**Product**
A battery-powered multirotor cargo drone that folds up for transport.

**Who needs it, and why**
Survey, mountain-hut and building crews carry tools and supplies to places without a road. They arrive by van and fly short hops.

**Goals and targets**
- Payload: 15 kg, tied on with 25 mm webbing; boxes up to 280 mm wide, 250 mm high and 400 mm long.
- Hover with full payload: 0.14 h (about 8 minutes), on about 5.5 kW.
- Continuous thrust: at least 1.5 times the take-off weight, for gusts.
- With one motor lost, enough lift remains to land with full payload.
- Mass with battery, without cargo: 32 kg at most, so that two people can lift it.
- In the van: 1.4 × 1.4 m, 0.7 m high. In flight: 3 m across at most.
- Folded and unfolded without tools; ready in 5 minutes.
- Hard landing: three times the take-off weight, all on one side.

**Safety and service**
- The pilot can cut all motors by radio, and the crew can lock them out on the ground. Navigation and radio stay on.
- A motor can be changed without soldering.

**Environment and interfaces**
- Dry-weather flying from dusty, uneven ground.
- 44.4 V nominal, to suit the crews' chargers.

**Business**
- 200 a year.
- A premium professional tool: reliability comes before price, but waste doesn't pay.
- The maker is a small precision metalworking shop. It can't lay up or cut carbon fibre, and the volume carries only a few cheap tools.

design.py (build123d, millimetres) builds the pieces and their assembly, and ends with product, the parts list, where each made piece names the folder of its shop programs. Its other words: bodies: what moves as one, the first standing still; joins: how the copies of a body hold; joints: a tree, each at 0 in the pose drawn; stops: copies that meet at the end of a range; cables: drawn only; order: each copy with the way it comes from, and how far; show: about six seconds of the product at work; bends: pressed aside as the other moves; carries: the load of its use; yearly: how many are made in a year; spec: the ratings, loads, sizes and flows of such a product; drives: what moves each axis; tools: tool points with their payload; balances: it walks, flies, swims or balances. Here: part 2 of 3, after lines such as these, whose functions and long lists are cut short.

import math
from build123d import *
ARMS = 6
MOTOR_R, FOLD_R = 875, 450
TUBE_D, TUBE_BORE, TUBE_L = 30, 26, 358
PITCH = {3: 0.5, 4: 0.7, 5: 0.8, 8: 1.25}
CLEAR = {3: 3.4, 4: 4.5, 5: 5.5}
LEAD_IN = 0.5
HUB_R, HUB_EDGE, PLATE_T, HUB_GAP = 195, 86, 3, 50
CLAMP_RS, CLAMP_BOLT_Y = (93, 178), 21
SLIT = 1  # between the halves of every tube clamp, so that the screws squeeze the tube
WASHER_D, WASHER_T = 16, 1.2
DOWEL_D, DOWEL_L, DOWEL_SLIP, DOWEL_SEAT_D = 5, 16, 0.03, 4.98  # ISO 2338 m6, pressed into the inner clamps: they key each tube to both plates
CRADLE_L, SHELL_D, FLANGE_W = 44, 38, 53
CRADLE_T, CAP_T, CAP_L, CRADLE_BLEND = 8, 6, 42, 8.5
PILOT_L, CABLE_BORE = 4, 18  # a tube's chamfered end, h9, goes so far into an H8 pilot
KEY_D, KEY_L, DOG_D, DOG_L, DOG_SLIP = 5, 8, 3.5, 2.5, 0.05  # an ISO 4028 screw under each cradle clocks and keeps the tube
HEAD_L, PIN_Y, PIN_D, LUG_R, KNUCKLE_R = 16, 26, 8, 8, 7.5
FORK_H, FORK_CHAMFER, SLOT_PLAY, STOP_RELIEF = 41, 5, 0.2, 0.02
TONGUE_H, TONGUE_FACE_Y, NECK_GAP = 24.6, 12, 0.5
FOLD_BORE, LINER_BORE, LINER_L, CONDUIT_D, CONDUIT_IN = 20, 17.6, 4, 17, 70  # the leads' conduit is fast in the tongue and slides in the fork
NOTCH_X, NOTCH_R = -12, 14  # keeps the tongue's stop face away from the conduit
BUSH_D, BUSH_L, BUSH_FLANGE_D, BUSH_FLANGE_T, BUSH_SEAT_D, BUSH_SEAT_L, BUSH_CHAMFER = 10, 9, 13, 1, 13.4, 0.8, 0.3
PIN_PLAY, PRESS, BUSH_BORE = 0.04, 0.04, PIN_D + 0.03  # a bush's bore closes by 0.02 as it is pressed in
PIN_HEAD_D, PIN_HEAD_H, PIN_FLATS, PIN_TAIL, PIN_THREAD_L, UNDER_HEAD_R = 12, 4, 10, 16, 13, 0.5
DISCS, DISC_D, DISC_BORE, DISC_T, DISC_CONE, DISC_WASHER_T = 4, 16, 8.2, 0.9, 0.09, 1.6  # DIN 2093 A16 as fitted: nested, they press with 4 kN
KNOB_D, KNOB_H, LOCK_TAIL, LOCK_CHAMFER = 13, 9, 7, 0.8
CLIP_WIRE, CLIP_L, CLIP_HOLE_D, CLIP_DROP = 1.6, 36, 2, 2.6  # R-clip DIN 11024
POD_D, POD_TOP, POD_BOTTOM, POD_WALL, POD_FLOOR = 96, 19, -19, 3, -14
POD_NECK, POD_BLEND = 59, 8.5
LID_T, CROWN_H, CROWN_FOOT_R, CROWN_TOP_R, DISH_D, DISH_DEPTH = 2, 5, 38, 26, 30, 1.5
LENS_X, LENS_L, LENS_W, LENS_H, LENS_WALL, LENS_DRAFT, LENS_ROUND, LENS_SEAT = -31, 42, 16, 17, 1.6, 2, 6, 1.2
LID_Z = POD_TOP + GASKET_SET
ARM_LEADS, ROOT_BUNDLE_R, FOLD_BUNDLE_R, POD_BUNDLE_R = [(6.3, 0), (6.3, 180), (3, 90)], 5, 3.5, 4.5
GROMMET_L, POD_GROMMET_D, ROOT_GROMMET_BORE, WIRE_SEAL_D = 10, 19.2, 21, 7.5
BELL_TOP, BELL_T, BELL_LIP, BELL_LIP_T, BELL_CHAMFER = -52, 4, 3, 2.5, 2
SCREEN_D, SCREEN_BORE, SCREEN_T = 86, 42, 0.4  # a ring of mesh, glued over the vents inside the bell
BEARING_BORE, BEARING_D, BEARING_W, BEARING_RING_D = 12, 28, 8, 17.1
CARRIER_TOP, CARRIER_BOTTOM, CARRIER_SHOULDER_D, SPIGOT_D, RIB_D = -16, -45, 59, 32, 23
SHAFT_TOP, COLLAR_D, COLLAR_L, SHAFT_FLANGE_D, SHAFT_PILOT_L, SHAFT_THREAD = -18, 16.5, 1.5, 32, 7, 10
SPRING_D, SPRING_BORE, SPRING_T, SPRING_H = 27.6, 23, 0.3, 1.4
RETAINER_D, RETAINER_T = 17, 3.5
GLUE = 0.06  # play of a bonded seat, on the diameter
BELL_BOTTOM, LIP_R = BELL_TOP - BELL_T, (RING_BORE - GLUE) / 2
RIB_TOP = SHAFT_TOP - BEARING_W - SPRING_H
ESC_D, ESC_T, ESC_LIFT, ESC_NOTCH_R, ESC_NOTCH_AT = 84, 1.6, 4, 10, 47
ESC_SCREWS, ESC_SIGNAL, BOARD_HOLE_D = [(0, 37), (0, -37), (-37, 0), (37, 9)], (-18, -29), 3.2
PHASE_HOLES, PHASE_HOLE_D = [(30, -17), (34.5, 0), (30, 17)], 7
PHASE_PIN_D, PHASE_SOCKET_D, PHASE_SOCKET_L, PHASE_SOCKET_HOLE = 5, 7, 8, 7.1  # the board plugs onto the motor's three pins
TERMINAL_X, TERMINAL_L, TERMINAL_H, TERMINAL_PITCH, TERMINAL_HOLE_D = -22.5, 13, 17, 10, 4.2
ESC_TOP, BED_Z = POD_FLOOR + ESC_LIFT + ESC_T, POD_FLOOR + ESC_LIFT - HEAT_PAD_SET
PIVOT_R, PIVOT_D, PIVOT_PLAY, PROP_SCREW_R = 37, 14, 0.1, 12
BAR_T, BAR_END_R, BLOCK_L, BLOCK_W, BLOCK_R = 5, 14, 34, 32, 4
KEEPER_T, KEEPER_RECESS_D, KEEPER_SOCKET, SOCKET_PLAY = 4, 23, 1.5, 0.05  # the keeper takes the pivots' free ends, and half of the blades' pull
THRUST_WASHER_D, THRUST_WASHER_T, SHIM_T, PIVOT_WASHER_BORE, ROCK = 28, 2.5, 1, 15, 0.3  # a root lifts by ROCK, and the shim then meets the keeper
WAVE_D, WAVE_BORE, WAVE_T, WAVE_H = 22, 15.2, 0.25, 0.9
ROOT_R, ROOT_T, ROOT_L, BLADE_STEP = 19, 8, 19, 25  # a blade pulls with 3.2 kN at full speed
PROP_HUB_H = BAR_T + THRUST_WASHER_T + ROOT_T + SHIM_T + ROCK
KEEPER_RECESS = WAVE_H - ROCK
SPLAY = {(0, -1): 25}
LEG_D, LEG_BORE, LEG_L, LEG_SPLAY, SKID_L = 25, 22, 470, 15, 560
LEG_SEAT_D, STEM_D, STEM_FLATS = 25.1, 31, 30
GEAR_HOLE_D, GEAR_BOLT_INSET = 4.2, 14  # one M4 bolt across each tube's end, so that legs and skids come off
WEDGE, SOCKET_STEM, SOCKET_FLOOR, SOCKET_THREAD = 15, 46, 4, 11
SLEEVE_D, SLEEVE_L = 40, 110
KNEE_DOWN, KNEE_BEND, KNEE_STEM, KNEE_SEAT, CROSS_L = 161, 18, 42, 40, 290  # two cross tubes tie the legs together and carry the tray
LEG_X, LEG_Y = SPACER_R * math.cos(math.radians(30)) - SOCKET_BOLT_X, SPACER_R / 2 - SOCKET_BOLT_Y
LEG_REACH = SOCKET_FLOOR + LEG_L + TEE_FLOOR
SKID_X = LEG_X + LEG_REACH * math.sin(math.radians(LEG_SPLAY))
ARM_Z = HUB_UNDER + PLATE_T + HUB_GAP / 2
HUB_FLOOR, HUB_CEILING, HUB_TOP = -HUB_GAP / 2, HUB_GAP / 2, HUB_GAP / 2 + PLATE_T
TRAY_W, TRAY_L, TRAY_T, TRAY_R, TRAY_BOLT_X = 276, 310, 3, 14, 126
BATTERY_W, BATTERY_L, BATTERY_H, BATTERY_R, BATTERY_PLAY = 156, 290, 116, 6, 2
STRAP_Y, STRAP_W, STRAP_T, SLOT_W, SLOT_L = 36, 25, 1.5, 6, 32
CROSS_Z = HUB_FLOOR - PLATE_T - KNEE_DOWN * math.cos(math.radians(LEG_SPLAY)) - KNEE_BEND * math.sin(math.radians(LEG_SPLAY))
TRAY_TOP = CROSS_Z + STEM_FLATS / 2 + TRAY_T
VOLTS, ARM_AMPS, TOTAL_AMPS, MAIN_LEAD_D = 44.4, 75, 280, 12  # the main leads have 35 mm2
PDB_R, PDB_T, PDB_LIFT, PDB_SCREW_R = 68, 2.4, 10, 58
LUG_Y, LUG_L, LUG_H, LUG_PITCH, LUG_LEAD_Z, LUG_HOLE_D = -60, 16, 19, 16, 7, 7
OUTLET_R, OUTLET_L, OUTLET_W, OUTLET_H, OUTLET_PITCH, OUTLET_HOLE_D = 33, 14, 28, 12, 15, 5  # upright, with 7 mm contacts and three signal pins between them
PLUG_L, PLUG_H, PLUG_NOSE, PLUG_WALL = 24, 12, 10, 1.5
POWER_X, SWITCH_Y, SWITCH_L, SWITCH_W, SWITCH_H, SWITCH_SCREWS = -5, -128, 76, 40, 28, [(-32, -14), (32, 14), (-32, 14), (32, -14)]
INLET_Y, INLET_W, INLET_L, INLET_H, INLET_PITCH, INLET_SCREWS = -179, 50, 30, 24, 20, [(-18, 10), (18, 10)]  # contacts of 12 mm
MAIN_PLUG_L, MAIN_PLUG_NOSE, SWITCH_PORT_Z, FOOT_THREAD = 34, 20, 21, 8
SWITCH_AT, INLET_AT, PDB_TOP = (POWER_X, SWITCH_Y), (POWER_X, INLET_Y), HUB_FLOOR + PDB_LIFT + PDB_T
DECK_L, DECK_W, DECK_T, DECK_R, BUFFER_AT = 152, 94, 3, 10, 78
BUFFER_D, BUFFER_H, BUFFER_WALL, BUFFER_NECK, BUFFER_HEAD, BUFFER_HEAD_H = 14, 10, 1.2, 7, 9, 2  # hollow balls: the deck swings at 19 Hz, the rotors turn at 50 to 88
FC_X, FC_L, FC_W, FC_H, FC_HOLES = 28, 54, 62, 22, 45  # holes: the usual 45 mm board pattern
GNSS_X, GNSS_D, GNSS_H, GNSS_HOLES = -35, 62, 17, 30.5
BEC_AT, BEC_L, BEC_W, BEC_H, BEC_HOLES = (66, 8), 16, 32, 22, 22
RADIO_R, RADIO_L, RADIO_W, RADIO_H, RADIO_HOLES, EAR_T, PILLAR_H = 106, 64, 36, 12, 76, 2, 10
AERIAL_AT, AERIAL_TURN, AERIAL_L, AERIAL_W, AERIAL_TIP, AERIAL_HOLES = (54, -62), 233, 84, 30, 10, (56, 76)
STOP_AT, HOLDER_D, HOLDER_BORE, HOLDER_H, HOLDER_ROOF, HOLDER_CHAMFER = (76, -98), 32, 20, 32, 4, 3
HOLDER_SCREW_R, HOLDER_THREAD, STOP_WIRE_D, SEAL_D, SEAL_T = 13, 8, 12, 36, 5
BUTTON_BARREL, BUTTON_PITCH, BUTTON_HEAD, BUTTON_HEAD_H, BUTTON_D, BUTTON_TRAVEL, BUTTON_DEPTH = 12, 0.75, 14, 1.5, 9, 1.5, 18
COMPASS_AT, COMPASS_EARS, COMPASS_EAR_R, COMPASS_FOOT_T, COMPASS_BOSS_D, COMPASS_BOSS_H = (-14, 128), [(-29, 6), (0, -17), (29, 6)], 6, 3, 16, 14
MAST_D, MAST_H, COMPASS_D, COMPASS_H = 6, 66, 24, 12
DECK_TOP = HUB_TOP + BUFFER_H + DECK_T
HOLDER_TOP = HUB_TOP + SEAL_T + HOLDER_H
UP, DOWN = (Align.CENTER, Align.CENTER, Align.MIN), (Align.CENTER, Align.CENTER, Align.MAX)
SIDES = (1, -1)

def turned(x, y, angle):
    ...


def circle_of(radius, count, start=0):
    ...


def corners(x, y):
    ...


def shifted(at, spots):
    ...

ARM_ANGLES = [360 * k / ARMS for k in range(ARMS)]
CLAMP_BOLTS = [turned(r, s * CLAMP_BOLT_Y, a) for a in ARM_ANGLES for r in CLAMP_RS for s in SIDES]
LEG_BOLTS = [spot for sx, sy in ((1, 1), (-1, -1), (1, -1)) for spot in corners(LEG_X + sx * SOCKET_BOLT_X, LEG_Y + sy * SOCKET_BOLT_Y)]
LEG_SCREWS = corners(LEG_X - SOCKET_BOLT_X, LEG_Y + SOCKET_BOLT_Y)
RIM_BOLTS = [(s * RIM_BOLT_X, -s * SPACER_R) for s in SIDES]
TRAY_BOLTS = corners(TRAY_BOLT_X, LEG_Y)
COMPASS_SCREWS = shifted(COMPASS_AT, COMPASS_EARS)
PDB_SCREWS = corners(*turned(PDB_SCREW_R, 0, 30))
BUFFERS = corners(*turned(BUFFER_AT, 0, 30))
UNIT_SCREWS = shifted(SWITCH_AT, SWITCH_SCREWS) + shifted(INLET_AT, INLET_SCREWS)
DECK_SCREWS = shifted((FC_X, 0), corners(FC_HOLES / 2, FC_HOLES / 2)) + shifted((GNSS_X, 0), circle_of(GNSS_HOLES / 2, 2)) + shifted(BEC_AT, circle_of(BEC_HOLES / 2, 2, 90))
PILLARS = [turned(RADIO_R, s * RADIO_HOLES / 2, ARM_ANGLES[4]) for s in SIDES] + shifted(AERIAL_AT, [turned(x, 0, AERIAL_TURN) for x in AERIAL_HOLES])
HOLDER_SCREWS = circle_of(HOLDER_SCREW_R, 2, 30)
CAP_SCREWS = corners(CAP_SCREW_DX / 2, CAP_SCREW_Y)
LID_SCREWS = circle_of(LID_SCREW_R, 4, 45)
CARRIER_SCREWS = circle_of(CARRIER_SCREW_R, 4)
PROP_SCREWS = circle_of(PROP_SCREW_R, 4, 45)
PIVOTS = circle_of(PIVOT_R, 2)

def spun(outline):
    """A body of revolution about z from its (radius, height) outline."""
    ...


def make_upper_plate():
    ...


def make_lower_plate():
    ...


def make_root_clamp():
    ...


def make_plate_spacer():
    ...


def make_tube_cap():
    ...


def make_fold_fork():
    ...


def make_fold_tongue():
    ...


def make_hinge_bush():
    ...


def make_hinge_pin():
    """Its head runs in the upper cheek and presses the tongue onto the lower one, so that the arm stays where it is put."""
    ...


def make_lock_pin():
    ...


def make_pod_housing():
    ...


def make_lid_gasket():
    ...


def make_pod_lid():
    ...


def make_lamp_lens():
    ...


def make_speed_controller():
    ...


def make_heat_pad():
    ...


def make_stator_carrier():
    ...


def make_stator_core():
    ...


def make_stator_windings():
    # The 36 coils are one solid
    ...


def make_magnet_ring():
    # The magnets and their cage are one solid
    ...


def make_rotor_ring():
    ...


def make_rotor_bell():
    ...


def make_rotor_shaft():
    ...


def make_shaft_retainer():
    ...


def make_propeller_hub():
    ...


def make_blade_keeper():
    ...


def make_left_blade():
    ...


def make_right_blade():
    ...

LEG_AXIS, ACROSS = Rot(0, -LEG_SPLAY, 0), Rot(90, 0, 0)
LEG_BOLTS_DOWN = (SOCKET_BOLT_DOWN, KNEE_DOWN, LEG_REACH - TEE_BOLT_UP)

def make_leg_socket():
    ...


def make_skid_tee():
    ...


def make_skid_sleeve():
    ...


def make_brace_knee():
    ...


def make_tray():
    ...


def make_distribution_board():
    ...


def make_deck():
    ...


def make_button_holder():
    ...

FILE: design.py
def make_holder_foot():
    with BuildPart() as foot:
        Cylinder(SEAL_D / 2, SEAL_T, align=UP)
        Hole(STOP_WIRE_D / 2)
        with Locations(*HOLDER_SCREWS):
            Hole(CLEAR[3] / 2)
    return foot.part


# Bought units


def sleeve(outside, inside, length):
    with BuildPart() as ring:
        Cylinder(outside / 2, length, align=UP)
        Hole(inside / 2)
    return ring.part


def cable_bush(outside, inside, length):
    with BuildPart() as bush:
        add(sleeve(outside - GLUE, inside, length))
        fillet(bush.edges().filter_by(GeomType.CIRCLE).sort_by(SortBy.RADIUS)[:2], (outside - inside) / 3)
    return bush.part


def drilled_tube(outside, inside, length, holes):
    """Along z, with chamfered ends; holes: (diameter, place), drilled from the place along its z."""
    # The tubes come from their winder cut and drilled
    with BuildPart() as tube:
        add(sleeve(outside, inside, length))
        chamfer(tube.edges().filter_by(GeomType.CIRCLE).sort_by(SortBy.RADIUS)[-2:], LEAD_IN)
        for d, place in holes:
            with Locations(place):
                Cylinder(d / 2, outside, align=UP, mode=Mode.SUBTRACT)
    return tube.part


def make_arm_tube():
    """As fitted, its x points down."""
    key = PILOT_L + CRADLE_L / 2
    dowels = [(DOWEL_D + DOG_SLIP, Location((0, 0, CLAMP_RS[0] - TUBE_STARTS[0]), (0, s * 90, 0))) for s in SIDES]
    return drilled_tube(TUBE_D, TUBE_BORE, TUBE_L, dowels + [(DOG_D + DOG_SLIP, Location((0, 0, z), (0, 90, 0))) for z in (key, TUBE_L - key)])


def make_leg():
    return drilled_tube(LEG_D, LEG_BORE, LEG_L, [(GEAR_HOLE_D, Location((0, 0, SOCKET_FLOOR + LEG_L - down), (s * 90, 0, 0))) for down in LEG_BOLTS_DOWN for s in SIDES])


def make_cross_tube():
    return drilled_tube(LEG_D, LEG_BORE, CROSS_L, [(GEAR_HOLE_D, Location((0, 0, CROSS_L / 2 + x), (0, s * 90, 0))) for x in (-TRAY_BOLT_X, TRAY_BOLT_X) for s in SIDES])


def keyed(width, height):
    """The section of a two-pole plug, with the cut corners that key it."""
    with BuildSketch() as section:
        Rectangle(width, height)
        chamfer(section.vertices().group_by(Axis.X)[-1], height / 4)
    return section.sketch


def make_battery_socket():
    """It lies on z = 0, from x = 0 to its mouth."""
    with BuildPart() as socket:
        Box(INLET_L, INLET_W, INLET_H, align=(Align.MIN, Align.CENTER, Align.MIN))
        fillet(socket.edges().filter_by(Axis.X).group_by(Axis.Z)[-1], PLUG_WALL)
        extrude(Pos(INLET_L, 0, INLET_H / 2) * (Plane.YZ * keyed(INLET_W - 2 * PLUG_WALL, INLET_H - 2 * PLUG_WALL)), amount=-MAIN_PLUG_NOSE, mode=Mode.SUBTRACT)
        with Locations(*INLET_FEET):
            Cylinder(1.5, FOOT_THREAD, align=UP, mode=Mode.SUBTRACT)
    return socket.part


def make_battery_plug():
    """Its nose points to -x from the socket's mouth at x = 0."""
    with BuildPart() as plug:
        extrude(Plane.YZ * keyed(INLET_W, INLET_H - 0.4), amount=MAIN_PLUG_L)
        extrude(Plane.YZ * keyed(INLET_W - 2 * (PLUG_WALL - PRESS), INLET_H - 2 * (PLUG_WALL - PRESS)), amount=-MAIN_PLUG_NOSE)
        with Locations(*[(x, 0, s * INLET_H / 2) for x in (14, 19, 24) for s in SIDES]):
            Box(2, INLET_W / 2, 2, mode=Mode.SUBTRACT)  # grip
    return plug.part


def make_arm_socket():
    with BuildPart() as socket:
        Box(OUTLET_L, OUTLET_W, OUTLET_H, align=UP)
        fillet(socket.edges().filter_by(Axis.Z), PLUG_WALL)
        extrude(Location((0, 0, OUTLET_H), (0, 0, 90)) * keyed(OUTLET_W - 2 * PLUG_WALL, OUTLET_L - 2 * PLUG_WALL), amount=-PLUG_NOSE, mode=Mode.SUBTRACT)
    return socket.part


def make_arm_plug():
    """Its nose points down from the socket's mouth at z = 0, and its leads leave toward +x."""
    with BuildPart() as plug:
        with Locations((-OUTLET_L / 2, 0)):
            Box(PLUG_L, OUTLET_W, PLUG_H, align=(Align.MIN, Align.CENTER, Align.MIN))
        chamfer(plug.edges().group_by(Axis.Z)[-1], PLUG_WALL)
        extrude(Rot(0, 0, 90) * keyed(OUTLET_W - 2 * (PLUG_WALL - PRESS), OUTLET_L - 2 * (PLUG_WALL - PRESS)), amount=-PLUG_NOSE)
        with Locations(*[(OUTLET_L - 3, s * OUTLET_W / 2, PLUG_H / 2) for s in SIDES]):
            Box(8, 2, PLUG_H / 2, mode=Mode.SUBTRACT)  # grip
    return plug.part


def terminal_block(length, pitch, height, lead, lead_z):
    """Two poles on z = 0: the leads go in level from -x, and the screws are worked from above."""
    with BuildPart() as block:
        Box(length, 2 * pitch, height, align=UP)
        with Locations(*[Location((length / 3, y, lead_z), (0, 90, 0)) for _, y in circle_of(pitch / 2, 2, 90)]):
            Cylinder(lead / 2 + 0.2, length, align=DOWN, mode=Mode.SUBTRACT)
        with Locations(*[(x, y, height) for x, y in circle_of(pitch / 2, 2, 90)]):
            Cylinder(pitch / 3, 2, align=DOWN, mode=Mode.SUBTRACT)
    return block.part


def cased_unit(length, width, height, screws, fins=0, ports=()):
    """A case on z = 0 with tapped feet, cooling fins or a lid seam, and ports (x, y, z, size in x, size in y)."""
    with BuildPart() as case:
        with BuildSketch():
            RectangleRounded(length, width, 2.5)
        extrude(amount=height)
        chamfer(case.edges().group_by(Axis.Z)[-1], 1)
        if fins:
            with Locations((0, 0, height)):
                with GridLocations((length - 4) / fins, 1, fins, 1):
                    Box(1.6, width, 8, mode=Mode.SUBTRACT)
        else:
            with Locations((0, 0, height)):
                Box(length - 14, width - 14, 1.2, mode=Mode.SUBTRACT)
        for x, y, z, dx, dy in ports:
            with Locations((x, y, z)):
                Box(dx, dy, 5, mode=Mode.SUBTRACT)
        with Locations(*screws):
            Cylinder(1.5, FOOT_THREAD, align=UP, mode=Mode.SUBTRACT)
    return case.part


def make_flight_controller():
    ports = [(x, s * FC_W / 2, 10, 12, 6) for x in (-15, 0, 15) for s in SIDES]
    return cased_unit(FC_L, FC_W, FC_H, corners(FC_HOLES / 2, FC_HOLES / 2), ports=ports)


def make_regulator():
    return cased_unit(BEC_L, BEC_W, BEC_H, circle_of(BEC_HOLES / 2, 2, 90), fins=3, ports=[(0, s * BEC_W / 2, 12, 8, 4) for s in SIDES])


def make_main_switch():
    return cased_unit(SWITCH_L, SWITCH_W, SWITCH_H, SWITCH_SCREWS, fins=12, ports=[(SWITCH_L / 2, 0, SWITCH_PORT_Z, 6, 8), (0, SWITCH_W / 2, SWITCH_PORT_Z, 18, 6)])


def make_satellite_receiver():
    with BuildPart() as puck:
        Cylinder(GNSS_D / 2, GNSS_H, align=UP)
        fillet(puck.edges().sort_by(Axis.Z)[-1], 2)
        with Locations((0, 0, GNSS_H)):
            Cylinder(GNSS_D / 2 - 4, 2, align=DOWN, mode=Mode.SUBTRACT)
        with Locations(*circle_of(GNSS_HOLES / 2, 2)):
            Cylinder(1.5, FOOT_THREAD, align=UP, mode=Mode.SUBTRACT)
    return puck.part


def make_compass():
    with BuildPart() as compass:
        with BuildSketch():
            Polygon(*COMPASS_EARS, align=None)
            offset(amount=COMPASS_EAR_R)
        extrude(amount=COMPASS_FOOT_T)
        Cone(COMPASS_BOSS_D / 2, MAST_D, COMPASS_BOSS_H, align=UP)
        Cylinder(MAST_D / 2, MAST_H, align=UP)
        with Locations((0, 0, MAST_H)):
            Cylinder(COMPASS_D / 2, COMPASS_H, align=UP)
        fillet(compass.edges().sort_by(Axis.Z)[-1], 3)
        with Locations(*COMPASS_EARS):
            Hole(CLEAR[4] / 2)
    return compass.part


def make_radio():
    with BuildPart() as radio:
        with BuildSketch():
            RectangleRounded(RADIO_W, RADIO_L, 2)
        extrude(amount=RADIO_H)
        chamfer(radio.edges().group_by(Axis.Z)[-1], 1)
        with Locations((0, 0, RADIO_H)):
            with GridLocations(1, 6, 1, 9):
                Box(RADIO_W - 8, 2, 3, mode=Mode.SUBTRACT)
        with BuildSketch():
            SlotCenterToCenter(RADIO_HOLES, 10, rotation=90)
        extrude(amount=EAR_T)
        with Locations(*circle_of(RADIO_HOLES / 2, 2, 90)):
            Hole(CLEAR[3] / 2)
    return radio.part


def make_aerial():
    with BuildPart() as aerial:
        with BuildSketch() as plan:
            Polygon((0, -AERIAL_W / 2), (AERIAL_L, -AERIAL_TIP / 2), (AERIAL_L, AERIAL_TIP / 2), (0, AERIAL_W / 2), align=None)
            fillet(plan.vertices(), 4)
        extrude(amount=EAR_T)
        with Locations((AERIAL_L / 4, 0, EAR_T)):
            Box(AERIAL_L / 3, AERIAL_TIP, 3, align=UP)  # feed
        with Locations(*[(x, 0) for x in AERIAL_HOLES]):
            Hole(CLEAR[3] / 2)
    return aerial.part


def make_battery():
    with BuildPart() as pack:
        Box(BATTERY_W, BATTERY_L, BATTERY_H, align=UP)
        fillet(pack.edges().filter_by(Axis.Y).group_by(Axis.Z)[-1], BATTERY_R)
        fillet(pack.edges().filter_by(Axis.X).group_by(Axis.Z)[0], BATTERY_R)
        with Locations(*[(0, s * BATTERY_L / 2, BATTERY_H / 2) for s in SIDES]):
            Box(BATTERY_W - 24, 4, BATTERY_H - 24, mode=Mode.SUBTRACT)
    return pack.part


def make_battery_strap():
    with BuildPart() as strap:
        for grow, mode in ((STRAP_T, Mode.ADD), (0, Mode.SUBTRACT)):
            with BuildSketch(Plane.XZ) as loop:
                with Locations((0, (BATTERY_H - TRAY_T) / 2)):
                    Rectangle(BATTERY_W + 2 * grow, BATTERY_H + TRAY_T + 2 * grow)
                fillet(loop.vertices().group_by(Axis.Y)[-1], BATTERY_R + grow)
                fillet(loop.vertices().group_by(Axis.Y)[0], 2 + grow)
            extrude(amount=STRAP_W / 2, both=True, mode=mode)
        with Locations((BATTERY_W / 2 + STRAP_T, 0, BATTERY_H / 2)):
            Box(6, STRAP_W + 6, 30, align=(Align.MIN, Align.CENTER, Align.CENTER))  # cam buckle
    return strap.part


def make_button_body():
    with BuildPart() as body:
        Cylinder(BUTTON_HEAD / 2, BUTTON_HEAD_H, align=UP)
        chamfer(body.edges().sort_by(Axis.Z)[-1], 0.8)
        Cylinder(BUTTON_BARREL / 2, BUTTON_BARREL, align=DOWN)
        Cylinder(BUTTON_BARREL / 2 - 1, BUTTON_DEPTH, align=DOWN)
        with Locations(*[(2.5 * s, 0, -BUTTON_DEPTH) for s in SIDES]):
            Box(0.5, 2.2, 5, align=DOWN)
        with Locations((0, 0, BUTTON_HEAD_H)):
            Cylinder(BUTTON_D / 2 + 0.1, 2.6 + BUTTON_TRAVEL, align=DOWN, mode=Mode.SUBTRACT)
    return body.part


def make_button():
    with BuildPart() as button:
        with Locations((0, 0, BUTTON_HEAD_H + 0.3)):
            Cylinder(BUTTON_D / 2, 2.8, align=DOWN)
        fillet(button.edges().sort_by(Axis.Z)[-1], 0.25)
    return button.part


def make_buffer_rubber():
    """A hollow ball whose necks button into the plate below and the deck above."""
    neck, head, bore_r, end = BUFFER_NECK / 2, BUFFER_HEAD / 2, BUFFER_NECK / 2 - BUFFER_WALL, BUFFER_H / 2 + PLATE_T
    with BuildPart() as ball:
        with BuildSketch(Plane.XZ):
            with BuildLine():
                for s in SIDES:
                    Polyline(*[(r, BUFFER_H / 2 + s * z) for r, z in ((head + 0.5, BUFFER_H / 2), (neck, BUFFER_H / 2), (neck, end), (head, end), (neck - 0.5, end + BUFFER_HEAD_H),
                                                                      (bore_r, end + BUFFER_HEAD_H), (bore_r, BUFFER_H / 2 - BUFFER_WALL), (head, BUFFER_H / 2 - BUFFER_WALL))])
                ThreePointArc((head + 0.5, 0), (BUFFER_D / 2, BUFFER_H / 2), (head + 0.5, BUFFER_H))
                ThreePointArc((head, BUFFER_WALL), (BUFFER_D / 2 - BUFFER_WALL, BUFFER_H / 2), (head, BUFFER_H - BUFFER_WALL))
            make_face()
        revolve(axis=Axis.Z)
    return ball.part


def wave_spring(outside, inside, thickness, height):
    """Three waves, at the working height."""
    wave = (height - thickness) / 2
    rims = [Edge.make_spline([(*turned(d / 2, 0, a), wave + wave * math.cos(math.radians(3 * a))) for a in range(0, 360, 10)], periodic=True) for d in (inside, outside)]
    with BuildPart() as spring:
        extrude(Face.make_surface_from_curves(*rims), amount=thickness, dir=(0, 0, 1))
    return spring.part


def make_disc_spring():
    return spun([(DISC_D / 2, 0), (DISC_D / 2, DISC_T), (DISC_BORE / 2, DISC_T + DISC_CONE), (DISC_BORE / 2, DISC_CONE)])


def make_lock_clip():
    """Its straight leg lies on the x axis, and the other grips the pin."""
    grip, loop, bend, y = (PIN_D + CLIP_WIRE) / 2, 2.4 * CLIP_WIRE, 2 * CLIP_WIRE, 3.2 * CLIP_WIRE
    x = math.sqrt((grip + bend) ** 2 - y**2)
    back = -x - math.sqrt((bend + loop) ** 2 - (y - loop) ** 2)
    tip, f, g = CLIP_L + back - loop - CLIP_WIRE / 2, loop / (loop + bend), grip / (grip + bend)
    with BuildPart() as clip:
        with BuildLine() as wire:
            leg = Line((tip, 0), (back, 0))
            for end in ((back - f * (x + back), loop + f * (y - loop)), (-g * x, g * y), (g * x, g * y), (x + 0.77 * bend, y - 0.64 * bend)):
                leg = TangentArc(leg @ 1, end, tangent=leg % 1)
        with BuildSketch(Plane.YZ.offset(tip)):
            Circle(CLIP_WIRE / 2)
        sweep(path=wire.line)
    return clip.part


def make_pod_grommet():
    """A rubber insert along +x with a hole for each of an arm's leads."""
    with BuildPart() as insert:
        with BuildSketch(Plane.YZ):
            Circle(POD_GROMMET_D / 2)
            for lead, clock in ARM_LEADS:
                with Locations(turned(POD_BUNDLE_R, 0, clock)):
                    Circle(lead / 2, mode=Mode.SUBTRACT)
        extrude(amount=GROMMET_L)
    return insert.part


def screw(standard, d, length):
    """Socket screws: ISO4762 cap head, ISO7380 button head, ISO10642 countersunk."""
    r, cap = d / 2, {3: 2.75, 4: 3.5, 5: 4.25}[d]
    head, key = {"ISO4762": ([(r, 0), (cap, 0), (cap, 0.9 * d), (0.9 * cap, d), (0, d)], {3: 2.5, 4: 3, 5: 4}[d]),
                 "ISO7380": ([(r, 0), (0.95 * d, 0), (0.95 * d, 0.08 * d), (0.8 * d, 0.32 * d), (0.45 * d, 0.55 * d), (0, 0.55 * d)], {3: 2, 4: 2.5, 5: 3}[d]),
                 "ISO10642": ([(r, -0.62 * d), (1.12 * d, 0), (0, 0)], {3: 2, 4: 2.5, 5: 3}[d])}[standard]
    with BuildPart() as body:
        add(spun([(0, -length), (0.78 * r, -length), (r, 0.12 * d - length), *head]))
        with BuildSketch(Plane.XY.offset(head[-1][1])):
            RegularPolygon(key / 2, 6, major_radius=False)
        extrude(amount=-0.4 * d, mode=Mode.SUBTRACT)
    return body.part


def make_key_screw():
    """Its shoulder lies on z = 0, and its dog points down."""
    with BuildPart() as body:
        add(spun([(0, -DOG_L), (DOG_D / 2 - 0.3, -DOG_L), (DOG_D / 2, 0.3 - DOG_L), (DOG_D / 2, 0), (KEY_D / 2, 0), (KEY_D / 2, KEY_L - DOG_L), (0, KEY_L - DOG_L)]))
        with BuildSketch(Plane.XY.offset(KEY_L - DOG_L)):
            RegularPolygon(KEY_D / 4, 6, major_radius=False)
        extrude(amount=-3, mode=Mode.SUBTRACT)
    return body.part


def make_root_dowel():
    with BuildPart() as pin:
        Cylinder(DOWEL_D / 2, DOWEL_L, align=UP)
        chamfer(pin.edges().filter_by(GeomType.CIRCLE), LEAD_IN)
    return pin.part


def hexagon(flats, height, d, collar=0):
    """A nut or pillar on z = 0; a lock nut has a collar for its nylon ring."""
    with BuildPart() as nut:
        with BuildSketch():
            RegularPolygon(flats / 2, 6, major_radius=False)
        extrude(amount=height - collar)
        if collar:
            with Locations((0, 0, height)):
                Cone(0.47 * flats, 0.4 * flats, collar, align=DOWN)
        Hole(d / 2)
    return nut.part


# Places: ARM on each arm's axis at the hub's centre, FOLD on each hinge plane, POD on each motor's axis
HUB = Pos(0, 0, ARM_Z)
FLIP = Rot(180, 0, 0)
ARM = [HUB * Rot(0, 0, a) for a in ARM_ANGLES]
FOLD = [p * Pos(FOLD_R, 0, 0) for p in ARM]
POD = [p * Pos(MOTOR_R, 0, 0) for p in ARM]
PROP = [p * Pos(0, 0, BELL_BOTTOM) * Rot(0, 0, 90) for p in POD]
HANDS = [1, -1] * (ARMS // 2)
TUBE_STARTS = (FOLD_R - HEAD_L + PILOT_L - TUBE_L, FOLD_R + HEAD_L - PILOT_L)
CAP_RS = (FOLD_R - HEAD_L - CRADLE_L / 2, FOLD_R + HEAD_L + CRADLE_L / 2, MOTOR_R - POD_NECK - CRADLE_L / 2)
TONGUE_LINER_X = NOTCH_X + NOTCH_R
POD_GROMMET_X, DISCS_Z = PILOT_L - POD_NECK, -FORK_H / 2 - DISC_WASHER_T
GEAR = [HUB * Rot(0, 0, turn) * Pos(LEG_X, s * LEG_Y, HUB_FLOOR - PLATE_T) for turn in (0, 180) for s in SIDES]
LEGS = [p * LEG_AXIS for p in GEAR]
GEAR_BOLTS = [p * Pos(0, 0, -down) * Rot(-s * 90, 0, 0) for p, s in zip(LEGS, 2 * SIDES) for down in LEG_BOLTS_DOWN]  # the heads face outward
SKID = [Pos(s * SKID_X, 0, SLEEVE_D / 2) * Rot(90, 0, 0) for s in SIDES]
INLET = HUB * Pos(INLET_AT[0], INLET_AT[1] + INLET_L / 2, HUB_FLOOR) * Rot(0, 0, -90)
INLET_FEET = [(INLET_L / 2 - y, x) for x, y in INLET_SCREWS]
BLADE_Z = BELL_BOTTOM - BAR_T - THRUST_WASHER_T - ROOT_T


def on(places, spots, z, turn=Location()):
    return [place * Pos(x, y, z) * turn for place in places for x, y in spots]


def blade_places(hand):
    return [POD[k] * Pos(0, s * PIVOT_R, BLADE_Z) * Rot(0, 0, 180 - s * SPLAY.get((k, s), 0)) for k in range(ARMS) if HANDS[k] == hand for s in SIDES]


def copies(places, shape):
    return [place * shape for place in places]


AXIS = [(0, 0)]

if __name__ == "__main__":
    lock_nut, small_screw, long_bolt = hexagon(7, 5, 4, 1.8), screw("ISO7380", 3, 8), screw("ISO4762", 4, 65)
    washer, bearing_inner, bearing_outer = sleeve(WASHER_D, 4.3, WASHER_T), sleeve(BEARING_RING_D, BEARING_BORE, BEARING_W), sleeve(BEARING_D, BEARING_RING_D + 0.2, BEARING_W)
    bearing_seats = [p * Pos(0, 0, z) for p in POD for z in (CARRIER_BOTTOM, SHAFT_TOP - BEARING_W)]
    under = HUB_FLOOR - PLATE_T
    assembly = Compound(children=[
        HUB * Pos(0, 0, under) * make_lower_plate(),  # Lower plate-1
        HUB * Pos(0, 0, HUB_CEILING) * make_upper_plate(),  # Upper plate-1
        *copies([p * Pos(r, 0, 0) * turn for p in ARM for turn in (FLIP, Location()) for r in CLAMP_RS], make_root_clamp()),  # Root clamp
        *copies([p * Pos(CLAMP_RS[0], 0, 0) * turn * Pos(0, 0, HUB_TOP - DOWEL_L) for p in ARM for turn in (FLIP, Location())], make_root_dowel()),  # Root dowel
        *copies(on([HUB], LEG_BOLTS + RIM_BOLTS, HUB_FLOOR), make_plate_spacer()),  # Plate spacer
        *copies(on([HUB], CLAMP_BOLTS, HUB_TOP + WASHER_T) + on([HUB], RIM_BOLTS, HUB_TOP), long_bolt),  # Hub bolt
        *copies(on([HUB], CLAMP_BOLTS, HUB_TOP), washer),  # Top washer
        *copies(on([HUB], CLAMP_BOLTS + RIM_BOLTS, under, FLIP), washer),  # Bottom washer
        *copies(on([HUB], CLAMP_BOLTS + RIM_BOLTS, under - WASHER_T, FLIP), lock_nut),  # Hub nut
        *copies(on(ARM, [(r, 0) for r in TUBE_STARTS], 0, Rot(0, 90, 0)), make_arm_tube()),  # Arm tube
        *copies(FOLD, make_fold_fork()),  # Fold fork
        *copies(FOLD, make_fold_tongue()),  # Fold tongue
        *copies([p * Pos(0, -PIN_Y) * turn * Pos(0, 0, TONGUE_H / 2 - BUSH_SEAT_L) for p in FOLD for turn in (Location(), FLIP)], make_hinge_bush()),  # Hinge bush
        *copies(on(FOLD, [(0, -PIN_Y)], 0), make_hinge_pin()),  # Hinge pin
        *copies(on(FOLD, [(0, -PIN_Y)], DISCS_Z), sleeve(DISC_D, 8.4, DISC_WASHER_T)),  # Hinge washer
        *copies([p * Pos(0, -PIN_Y, DISCS_Z - n * DISC_T) * FLIP for p in FOLD for n in range(DISCS)], make_disc_spring()),  # Disc spring
        *copies(on(FOLD, [(0, -PIN_Y)], DISCS_Z - DISCS * DISC_T - DISC_CONE, FLIP), hexagon(13, 9.2, PIN_D, 2.4)),  # Hinge nut
        *copies(on(FOLD, [(0, PIN_Y)], FORK_H / 2), make_lock_pin()),  # Lock pin
        *copies(on(FOLD, [(0, PIN_Y)], -FORK_H / 2 - CLIP_DROP, FLIP), make_lock_clip()),  # Lock clip
        *copies(on(ARM, [(r, 0) for r in CAP_RS], 0), make_tube_cap()),  # Tube cap
        *copies(on(ARM, [(r + x, y) for r in CAP_RS for x, y in CAP_SCREWS], SLIT / 2 + CAP_T), screw("ISO4762", 4, 14)),  # Cap screw
        *copies(on(ARM, [(r, 0) for r in CAP_RS], -TUBE_D / 2, FLIP), make_key_screw()),  # Key screw
        *copies(POD, make_pod_housing()),  # Pod housing
        *copies(on(FOLD, [(-LUG_R - STOP_RELIEF - LINER_L, 0)], 0, Rot(0, 90, 0)), cable_bush(FOLD_BORE, LINER_BORE, LINER_L)),  # Cable bush
        *copies(on(FOLD, [(TONGUE_LINER_X, 0)], 0, Rot(0, 90, 0)), cable_bush(FOLD_BORE, LINER_BORE, HEAD_L - PILOT_L - TONGUE_LINER_X)),  # Long cable bush
        *copies(on(ARM, [(TUBE_STARTS[0], 0)], 0, Rot(0, 90, 0)), cable_bush(TUBE_BORE, ROOT_GROMMET_BORE, GROMMET_L)),  # Root grommet
        *copies(on(POD, [(POD_GROMMET_X, 0)], 0), make_pod_grommet()),  # Pod grommet
        *copies(on(POD, PHASE_HOLES, POD_BOTTOM), sleeve(WIRE_SEAL_D, PHASE_PIN_D, POD_FLOOR - POD_BOTTOM)),  # Wire seal
        *copies(on(POD, AXIS, POD_TOP), make_lid_gasket()),  # Lid gasket
        *copies(on(POD, AXIS, LID_Z), make_pod_lid()),  # Pod lid
        *copies(on(POD, LID_SCREWS, LID_Z + LID_T), small_screw),  # Lid screw
        *copies(on(POD, [(LENS_X, 0)], LID_Z + LENS_SEAT), make_lamp_lens()),  # Lamp lens
        *copies(on(POD, AXIS, BED_Z), make_heat_pad()),  # Heat pad
        *copies(on(POD, ESC_SCREWS, POD_FLOOR), sleeve(6, 3.2, ESC_LIFT)),  # Board spacer
        *copies(on(POD, AXIS, POD_FLOOR + ESC_LIFT), make_speed_controller()),  # Speed controller
        *copies(on(POD, PHASE_HOLES, POD_FLOOR + ESC_LIFT), sleeve(PHASE_SOCKET_D, PHASE_PIN_D, PHASE_SOCKET_L)),  # Phase socket
        *copies(on(POD, [(TERMINAL_X, 0)], ESC_TOP), terminal_block(TERMINAL_L, TERMINAL_PITCH, TERMINAL_H, ARM_LEADS[0][0], -ESC_TOP)),  # Supply terminal
        *copies(on(POD, ESC_SCREWS, ESC_TOP), screw("ISO7380", 3, 10)),  # Board screw
        *copies(POD, make_stator_carrier()),  # Stator carrier
        *copies(on(POD, CARRIER_SCREWS, POD_FLOOR), screw("ISO10642", 4, 12)),  # Carrier screw
        *copies(POD, make_stator_core()),  # Motor stator
        *copies(POD, make_stator_windings()),  # Motor windings
        *copies(bearing_seats, bearing_outer),  # Bearing outer ring
        *copies(bearing_seats, bearing_inner),  # Bearing inner ring
        *copies(on(POD, AXIS, RIB_TOP), wave_spring(SPRING_D, SPRING_BORE, SPRING_T, SPRING_H)),  # Preload spring
        *copies(POD, make_magnet_ring()),  # Motor magnets
        *copies(POD, make_rotor_ring()),  # Rotor ring
        *copies(POD, make_rotor_bell()),  # Rotor bell
        *copies(on(POD, AXIS, BELL_TOP), sleeve(SCREEN_D, SCREEN_BORE, SCREEN_T)),  # Vent screen
        *copies(POD, make_rotor_shaft()),  # Rotor shaft
        *copies(on(POD, AXIS, SHAFT_TOP), make_shaft_retainer()),  # Shaft retainer
        *copies(on(POD, AXIS, SHAFT_TOP + RETAINER_T), screw("ISO10642", 5, 12)),  # Retainer screw
        *copies(PROP, make_propeller_hub()),  # Propeller hub
        *copies(on(PROP, PIVOTS, -BAR_T - THRUST_WASHER_T), sleeve(THRUST_WASHER_D, PIVOT_WASHER_BORE, THRUST_WASHER_T)),  # Thrust washer
        *copies(blade_places(1), make_left_blade()),  # Left blade
        *copies(blade_places(-1), make_right_blade()),  # Right blade
        *copies(on(PROP, PIVOTS, ROCK - PROP_HUB_H), sleeve(THRUST_WASHER_D, PIVOT_WASHER_BORE, SHIM_T)),  # Blade shim
        *copies(on(PROP, PIVOTS, -PROP_HUB_H - KEEPER_RECESS), wave_spring(WAVE_D, WAVE_BORE, WAVE_T, WAVE_H)),  # Wave washer
        *copies(on(PROP, AXIS, -PROP_HUB_H - KEEPER_T), make_blade_keeper()),  # Blade keeper
        *copies(on(PROP, PIVOTS, -PROP_HUB_H - KEEPER_T, FLIP), screw("ISO7380", 5, 12)),  # Pivot screw
        *copies(on(PROP, PROP_SCREWS, -PROP_HUB_H - KEEPER_T, FLIP), screw("ISO4762", 4, 30)),  # Propeller screw
        *copies(GEAR, make_leg_socket()),  # Leg socket
        *copies(on([HUB], LEG_BOLTS, HUB_TOP), long_bolt),  # Leg bolt
        *copies(on([HUB], LEG_SCREWS, HUB_FLOOR), screw("ISO7380", 4, 12)),  # Leg screw
        *copies(on(LEGS, AXIS, -SOCKET_FLOOR - LEG_L), make_leg()),  # Leg
        *copies(on(LEGS, AXIS, -LEG_REACH), make_skid_tee()),  # Skid tee
        *copies(on(SKID, AXIS, -SKID_L / 2), sleeve(LEG_D, LEG_BORE, SKID_L)),  # Skid
        *copies([p * turn * Pos(0, 0, SKID_L / 2 - SLEEVE_L) for p in SKID for turn in (Location(), FLIP)], make_skid_sleeve()),  # Skid sleeve
        *copies(on(LEGS, AXIS, -KNEE_DOWN), make_brace_knee()),  # Brace knee
        *copies(on([HUB], [(-CROSS_L / 2, s * LEG_Y) for s in SIDES], CROSS_Z, Rot(0, 90, 0)), make_cross_tube()),  # Cross tube
        HUB * Pos(0, 0, TRAY_TOP - TRAY_T) * make_tray(),  # Tray-1
        *copies(on(GEAR_BOLTS, AXIS, STEM_FLATS / 2) + on([HUB], TRAY_BOLTS, TRAY_TOP), screw("ISO4762", 4, 40)),  # Gear bolt
        *copies(on(GEAR_BOLTS, AXIS, -STEM_FLATS / 2, FLIP) + on([HUB], TRAY_BOLTS, CROSS_Z - STEM_FLATS / 2, FLIP), lock_nut),  # Gear nut

        HUB * Pos(0, 0, TRAY_TOP) * make_battery(),  # Battery-1
        *copies(on([HUB], circle_of(STRAP_Y, 2, 90), TRAY_TOP), make_battery_strap()),  # Battery strap
        INLET * make_battery_socket(),  # Battery socket-1
        INLET * Pos(INLET_L, 0, INLET_H / 2) * make_battery_plug(),  # Battery plug-1
        HUB * Pos(*SWITCH_AT, HUB_FLOOR) * make_main_switch(),  # Main switch-1
        *copies(on([HUB], UNIT_SCREWS + PDB_SCREWS, under, FLIP), small_screw),  # Floor screw
        *copies(on([HUB], PDB_SCREWS, HUB_FLOOR), hexagon(5.5, PDB_LIFT, 3)),  # Board pillar
        HUB * Pos(0, 0, PDB_TOP - PDB_T) * make_distribution_board(),  # Distribution board-1
        *copies(on([HUB], PDB_SCREWS, PDB_TOP), screw("ISO7380", 3, 6)),  # Pillar screw
        HUB * Pos(0, LUG_Y, PDB_TOP) * Rot(0, 0, 90) * terminal_block(LUG_L, LUG_PITCH, LUG_H, MAIN_LEAD_D, LUG_LEAD_Z),  # Main terminal-1
        *copies(on(ARM, [(OUTLET_R, 0)], PDB_TOP), make_arm_socket()),  # Arm socket
        *copies(on(ARM, [(OUTLET_R, 0)], PDB_TOP + OUTLET_H), make_arm_plug()),  # Arm plug
        *copies(on([HUB], BUFFERS, HUB_TOP), make_buffer_rubber()),  # Buffer rubber
        HUB * Pos(0, 0, DECK_TOP - DECK_T) * make_deck(),  # Deck-1
        HUB * Pos(FC_X, 0, DECK_TOP) * make_flight_controller(),  # Flight controller-1
        HUB * Pos(GNSS_X, 0, DECK_TOP) * make_satellite_receiver(),  # Satellite receiver-1
        HUB * Pos(*BEC_AT, DECK_TOP) * make_regulator(),  # Regulator-1
        *copies(on([HUB], DECK_SCREWS, DECK_TOP - DECK_T, FLIP), small_screw),  # Deck screw
        *copies(on([HUB], PILLARS, HUB_TOP), hexagon(5.5, PILLAR_H, 3)),  # Radio pillar
        *copies(on([HUB], PILLARS, HUB_CEILING, FLIP), small_screw),  # Ceiling screw
        ARM[4] * Pos(RADIO_R, 0, HUB_TOP + PILLAR_H) * make_radio(),  # Radio-1
        HUB * Pos(*AERIAL_AT, HUB_TOP + PILLAR_H) * Rot(0, 0, AERIAL_TURN) * make_aerial(),  # Aerial-1
        *copies(on([HUB], PILLARS, HUB_TOP + PILLAR_H + EAR_T), screw("ISO7380", 3, 6)),  # Radio screw
        HUB * Pos(*COMPASS_AT, HUB_TOP) * make_compass(),  # Compass-1
        *copies(on([HUB], COMPASS_SCREWS, HUB_TOP + COMPASS_FOOT_T), screw("ISO4762", 4, 14)),  # Compass screw
        *copies(on([HUB], COMPASS_SCREWS, HUB_CEILING, FLIP), lock_nut),  # Compass nut
        HUB * Pos(*STOP_AT, HUB_TOP) * make_holder_foot(),  # Holder foot-1
        HUB * Pos(*STOP_AT, HUB_TOP + SEAL_T) * make_button_holder(),  # Button holder-1
        *copies(on([HUB], shifted(STOP_AT, HOLDER_SCREWS), HUB_CEILING, FLIP), screw("ISO7380", 3, 14)),  # Holder screw
        HUB * Pos(*STOP_AT, HOLDER_TOP) * make_button_body(),  # Stop switch-1
        HUB * Pos(*STOP_AT, HOLDER_TOP) * make_button(),  # Stop button-1
    ])


# The product

BLACK, CARBON, BRIGHT = "black anodised", "#232427 plastic", "stainless steel"
AL, HARD_AL, LAMINATE = "aluminium 6061-T6", "aluminium 7075-T6", "phenolic laminate"


def made(name, material, finish, threads=()):
    return {name: {"folder": name.lower().replace(" ", "_"), "material": material, "finish": finish, **({"threads": list(threads)} if threads else {})}}


def standard(name, size, finish=BRIGHT):
    return {name: {"bought": size, "finish": finish}}


def unit(name, sold_as, material, finish, grams, **more):
    return {name: {"bought": sold_as, "material": material, "finish": finish, "grams": grams, **more}}


def thread(d, start, end, male=False, pitch=None):
    return {"male": male, "d": d, "pitch": pitch or PITCH[d], "from": list(start), "to": list(end)}


def feet(spots, depth=FOOT_THREAD):
    return [thread(3, (x, y, 0), (x, y, depth)) for x, y in spots]


def carbon_tube(name, outside, inside, length):
    return unit(name, f"roll-wrapped high-modulus carbon fibre tube {outside} h9 x {inside}, {length} long, 130 GPa", "carbon fibre", CARBON, round(math.pi / 4 * (outside**2 - inside**2) * length * 1.55e-3))


def some(name, first, last=None):
    return [f"{name}-{n}" for n in range(first, (last or first) + 1)]


def of_arm(k, name, each=1):
    """The copies of a piece that belong to arm k, which has so many of them."""
    return some(name, k * each + 1, (k + 1) * each)


def one(k, name, each=1, which=0):
    return of_arm(k, name, each)[which]


def blades_of(k):
    return of_arm(k // 2, "Left blade" if HANDS[k] > 0 else "Right blade", 2)


def point(place, x=0, y=0, z=0):
    return [round(v, 3) for v in (place * Pos(x, y, z)).position]


def way(place, x=0, y=0, z=0):
    return [round(v, 6) for v in (place * Pos(x, y, z)).position - place.position]


def put(names, side=None, travel=60, **more):
    return {"put": [names] if isinstance(names, str) else names, **({"from": list(side), "travel": travel} if side else {}), **more}


def cable(d, colour, *runs):
    """runs: (body, place, points); the cable follows them in turn."""
    spots = [(body, Vector(point(place, *p))) for body, place, points in runs for p in points]
    steps = [(b[1] - a[1]) / (b[1] - a[1]).length ** 2 for a, b in zip(spots, spots[1:])]
    heads = [(a + b).normalized() for a, b in zip(steps[:1] + steps, steps + steps[-1:])]
    return {"d": d, "finish": f"{colour} rubber", "through": [[body, [round(v, 2) for v in p], [round(v, 3) for v in h]] for (body, p), h in zip(spots, heads)]}


ABOVE, BELOW = (0, 0, 1), (0, 0, -1)
STATOR = "frameless brushless outrunner motor stator 86 x 25, 36 slots, keyed bore, three 5 mm phase pins, 160 KV, 44.4 V, 75 A, 150 A for 30 s"
BEARING, BUTTON = "deep groove ball bearing 6001-2RS C3, 12 x 28 x 8", "panel push button 12 mm, latching, flush, 2 A"
BLADE = "folding propeller blade for 30 x 12.5 inch, {}, carbon-epoxy, steel-bushed root 8 x 14, balanced in pairs, 6500 rpm, proof load 7 kN"
LOCK_OUT, CLIP_OUT = FORK_H + LOCK_TAIL + 2, 25
NUMBERS = range(1, ARMS + 1)

pieces = {
    **made("Lower plate", HARD_AL, BLACK), **made("Upper plate", HARD_AL, BLACK), **made("Deck", LAMINATE, CARBON), **made("Tray", "aluminium 5052-H32", BLACK),
    **made("Root clamp", AL, BLACK), **made("Plate spacer", AL, BLACK), **made("Tube cap", AL, BLACK),
    **made("Fold fork", HARD_AL, BLACK), **made("Fold tongue", HARD_AL, BLACK),
    **made("Hinge bush", "phosphor bronze", "bronze"), **made("Lock pin", "stainless steel 420", BRIGHT),
    **made("Hinge pin", "stainless steel 420", BRIGHT, [thread(PIN_D, (0, 0, -FORK_H / 2 - PIN_TAIL), (0, 0, PIN_THREAD_L - FORK_H / 2 - PIN_TAIL), male=True)]),
    **made("Pod housing", AL, BLACK), **made("Pod lid", AL, BLACK), **made("Lid gasket", "silicone", "black rubber"), **made("Lamp lens", "PC", "#c9c6c0 plastic"),
    **made("Speed controller", "FR4", "green plastic"), **made("Distribution board", "FR4", "black plastic"),
    **made("Stator carrier", AL, "aluminium"), **made("Rotor ring", "mild steel S235", "black paint"), **made("Rotor bell", AL, BLACK),
    **made("Rotor shaft", "stainless steel 420", BRIGHT), **made("Shaft retainer", "stainless steel 303", BRIGHT),
    **made("Propeller hub", HARD_AL, BLACK), **made("Blade keeper", HARD_AL, BLACK),
    **made("Leg socket", AL, BLACK), **made("Skid tee", AL, BLACK), **made("Skid sleeve", "rubber EPDM", "black rubber"), **made("Brace knee", AL, BLACK),
    **made("Button holder", AL, BLACK), **made("Holder foot", "acetal (POM)", "white plastic"),
    **carbon_tube("Arm tube", TUBE_D, TUBE_BORE, TUBE_L), **carbon_tube("Leg", LEG_D, LEG_BORE, LEG_L), **carbon_tube("Skid", LEG_D, LEG_BORE, SKID_L), **carbon_tube("Cross tube", LEG_D, LEG_BORE, CROSS_L),
    **unit("Left blade", BLADE.format("anticlockwise"), "carbon fibre", CARBON, 64), **unit("Right blade", BLADE.format("clockwise"), "carbon fibre", CARBON, 64),
    **standard("Hub bolt", "ISO4762 M4x65"), **standard("Leg bolt", "ISO4762 M4x65"), **standard("Hub nut", "ISO10511 M4"), **standard("Root dowel", "ISO2338 5x16"),
    **standard("Gear bolt", "ISO4762 M4x40"), **standard("Gear nut", "ISO10511 M4"), **standard("Compass screw", "ISO4762 M4x14"), **standard("Compass nut", "ISO10511 M4"),
    **standard("Cap screw", "ISO4762 M4x14"), **standard("Propeller screw", "ISO4762 M4x30"), **standard("Carrier screw", "ISO10642 M4x12"), **standard("Retainer screw", "ISO10642 M5x12"),
    **standard("Pivot screw", "ISO7380 M5x12"), **standard("Leg screw", "ISO7380 M4x12"),
    **standard("Lid screw", "ISO7380 M3x8"), **standard("Floor screw", "ISO7380 M3x8"), **standard("Pillar screw", "ISO7380 M3x6"), **standard("Deck screw", "ISO7380 M3x8"),
    **standard("Ceiling screw", "ISO7380 M3x8"), **standard("Radio screw", "ISO7380 M3x6"), **standard("Board screw", "ISO7380 M3x10"), **standard("Holder screw", "ISO7380 M3x14"),
    **standard("Hinge washer", "ISO7089 M8"), **standard("Hinge nut", "ISO7040 M8"),
    **unit("Bearing outer ring", BEARING, "bearing steel 100Cr6", "bright steel", 15), **unit("Bearing inner ring", BEARING, "bearing steel 100Cr6", "bright steel", 7),
    **unit("Key screw", "socket set screw with dog point ISO 4028 M5 x 8, stainless, with locking patch", "stainless steel 304", BRIGHT, 0.9, threads=[thread(KEY_D, (0, 0, 0), (0, 0, KEY_L - DOG_L), male=True)]),
    **unit("Top washer", "large washer M4, 16 x 1.2, stainless", "stainless steel 304", BRIGHT, 1.8),
    **unit("Bottom washer", "large washer M4, 16 x 1.2, stainless", "stainless steel 304", BRIGHT, 1.8),
    **unit("Disc spring", "disc spring DIN 2093 A, 16 x 8.2 x 0.9, 1010 N, stainless", "stainless spring steel 301", BRIGHT, 1.05),
    **unit("Lock clip", "R-clip 1.6 mm, for 6 to 8 mm pin, DIN11024, stainless A2", "stainless spring steel 301", BRIGHT, 1.3, flexible=True),
    **unit("Thrust washer", "ptfe washer M14, 15 x 28 x 2.5", "ptfe", "white plastic", 2.4),
    **unit("Blade shim", "thrust washer AS 1528, 15 x 28 x 1, stainless", "stainless steel 420", BRIGHT, 3.4),
    **unit("Wave washer", "wave spring washer 15 x 22 x 0.25, for 15 mm shaft, 35 N, stainless", "stainless spring steel 301", BRIGHT, 0.4, flexible=True),
    **unit("Cable bush", "nylon cable bush 20 x 17.6 x 4, rounded mouths", "pa6", "black plastic", 0.3), **unit("Long cable bush", "nylon cable bush 20 x 17.6 x 10, rounded mouths", "pa6", "black plastic", 0.8),
    **unit("Root grommet", "nylon cable bush 26 x 21 x 10, rounded mouths", "pa6", "black plastic", 2),
    **unit("Pod grommet", "three-hole sealing insert for an 18 mm bore, 10 long", "rubber EPDM", "black rubber", 2.5),
    **unit("Wire seal", "single-wire seal for a 7 mm hole and a 5 mm lead, 5 long", "silicone", "black rubber", 0.15),
    **unit("Heat pad", "thermal gap pad 6 W/mK, 1 mm, ceramic-filled, self-adhesive on one side, 16 x 66", "silicone", "grey rubber", 3),
    **unit("Phase socket", "gold-plated lamella socket for a 5 mm pin, to solder into a board, 100 A, 150 A for 30 s", "brass", "gold", 1.3),
    **unit("Supply terminal", "two-pole board screw terminal, pitch 10, 10 mm2, 76 A, 150 A for 30 s", "PA6-GF30 V0", "green plastic", 12),
    **unit("Main terminal", "two-pole board screw terminal with screw caps, pitch 16, 35 mm2, 300 A, 800 A for 10 s", "PA6-GF30 V0", "#2a2a2c plastic", 45),
    **unit("Board spacer", "aluminium round spacer M3 x 4, plain, outside 6", "aluminium", "aluminium", 0.22),
    **unit("Board pillar", "hexagon pillar M3 x 10, tapped through, nylon", "pa6", "black plastic", 0.3, threads=feet(AXIS, PDB_LIFT)),
    **unit("Radio pillar", "hexagon pillar M3 x 10, tapped through, nickel-plated brass", "brass", "nickel", 1.8, threads=feet(AXIS, PILLAR_H)),
    **unit("Preload spring", "wave spring washer for bearing 6001, 27.6 x 23 x 0.3, 40 N", "spring steel", "bright steel", 0.4, flexible=True),
    **unit("Motor stator", STATOR, "silicon steel", "dark steel", 390), **unit("Motor windings", STATOR, "copper", "copper", 200),
    **unit("Motor magnets", "frameless brushless outrunner motor rotor, 40 NdFeB magnets in a cage, 92 x 87 x 25", "NdFeB", "nickel", 115),
    **unit("Vent screen", "woven stainless mesh ring 86 x 42, 0.4 mm openings, 0.2 mm wire", "stainless steel 304", BRIGHT, 3.7),
    **unit("Battery", "lithium polymer battery 12S, 44.4 V, 27 Ah, 25 C, 50 C for 10 s, with protection board and thermistor", "lithium polymer", "#1d1e22 plastic", 7400),
    **unit("Battery strap", "webbing strap 25 mm with cam buckle", "fabric", "black fabric", 35),
    **unit("Battery socket", "two-pole keyed anti-spark power socket, 12 mm contacts, 60 V 300 A, 800 A for 10 s", "PA6-GF30 V0", "#8a6238 plastic", 70, threads=feet(INLET_FEET)),
    **unit("Battery plug", "two-pole keyed anti-spark power plug, 12 mm contacts, 60 V 300 A, 800 A for 10 s", "PA6-GF30 V0", "#8a6238 plastic", 85),
    **unit("Arm socket", "keyed upright board socket, two 7 mm contacts and three signal pins, 60 V 75 A, 150 A for 30 s", "PA6-GF30 V0", "#2a2a2c plastic", 14),
    **unit("Arm plug", "keyed right-angle plug, two 7 mm contacts and three signal pins, 60 V 75 A, 150 A for 30 s", "PA6-GF30 V0", "#2a2a2c plastic", 20),
    **unit("Main switch", "solid-state main switch 60 V 300 A, 800 A for 10 s, cooled through its base, with potted 35 mm2 leads, pre-charge for 15 mF, electronic fuse, current sensor, two enable inputs in series and unswitched 3 A output", "aluminium", BLACK, 200, threads=feet(SWITCH_SCREWS)),
    **unit("Flight controller", "flight controller 5 V 3 W with gyros, accelerometers and barometer", "aluminium", "#34363c plastic", 75, threads=feet(corners(FC_HOLES / 2, FC_HOLES / 2))),
    **unit("Satellite receiver", "satellite receiver with a port for a compass, 5 V 0.5 W", "ABS", "#2c2d2f plastic", 45, threads=feet(circle_of(GNSS_HOLES / 2, 2))),
    **unit("Compass", "three-axis compass on a mast with three-hole foot, 5 V 0.1 W", "ABS", "#2c2d2f plastic", 20),
    **unit("Regulator", "step-down regulator 60 V to 5 V, 5 A", "aluminium", "aluminium", 25, threads=feet(circle_of(BEC_HOLES / 2, 2, 90))),
    **unit("Radio", "control and telemetry radio with a switched stop output, 5 V 2 W", "aluminium", "#33352f plastic", 45),
    **unit("Aerial", "flat blade aerial 2.4 GHz with coaxial lead", "FR4", "#55555a plastic", 9),
    **unit("Buffer rubber", "hollow silicone damper ball 14 x 10 for 7 mm holes in 3 mm plates, 30 Shore A, 0.7 N/mm", "silicone", "black rubber", 1, flexible=True),
    **unit("Stop switch", BUTTON, "stainless steel 304", BRIGHT, 5, threads=[thread(BUTTON_BARREL, (0, 0, 0), (0, 0, -BUTTON_BARREL), True, BUTTON_PITCH)]),
    **unit("Stop button", BUTTON, "stainless steel 304", BRIGHT, 0.8),
}

# Every screw that goes into metal without a lock nut is set with threadlocker; only the rotors' retainer screws list it, as glue
bodies, joints, stops, joins, drives, cables, arm_groups = {"hub": [], "button": ["Stop button-1"]}, [], [], [], [], [], []
joints.append({"name": "motor stop", "type": "slide", "on": "hub", "moves": "button", "at": point(HUB, *STOP_AT, HOLDER_TOP + BUTTON_HEAD_H), "axis": list(BELOW), "range": [0, BUTTON_TRAVEL]})
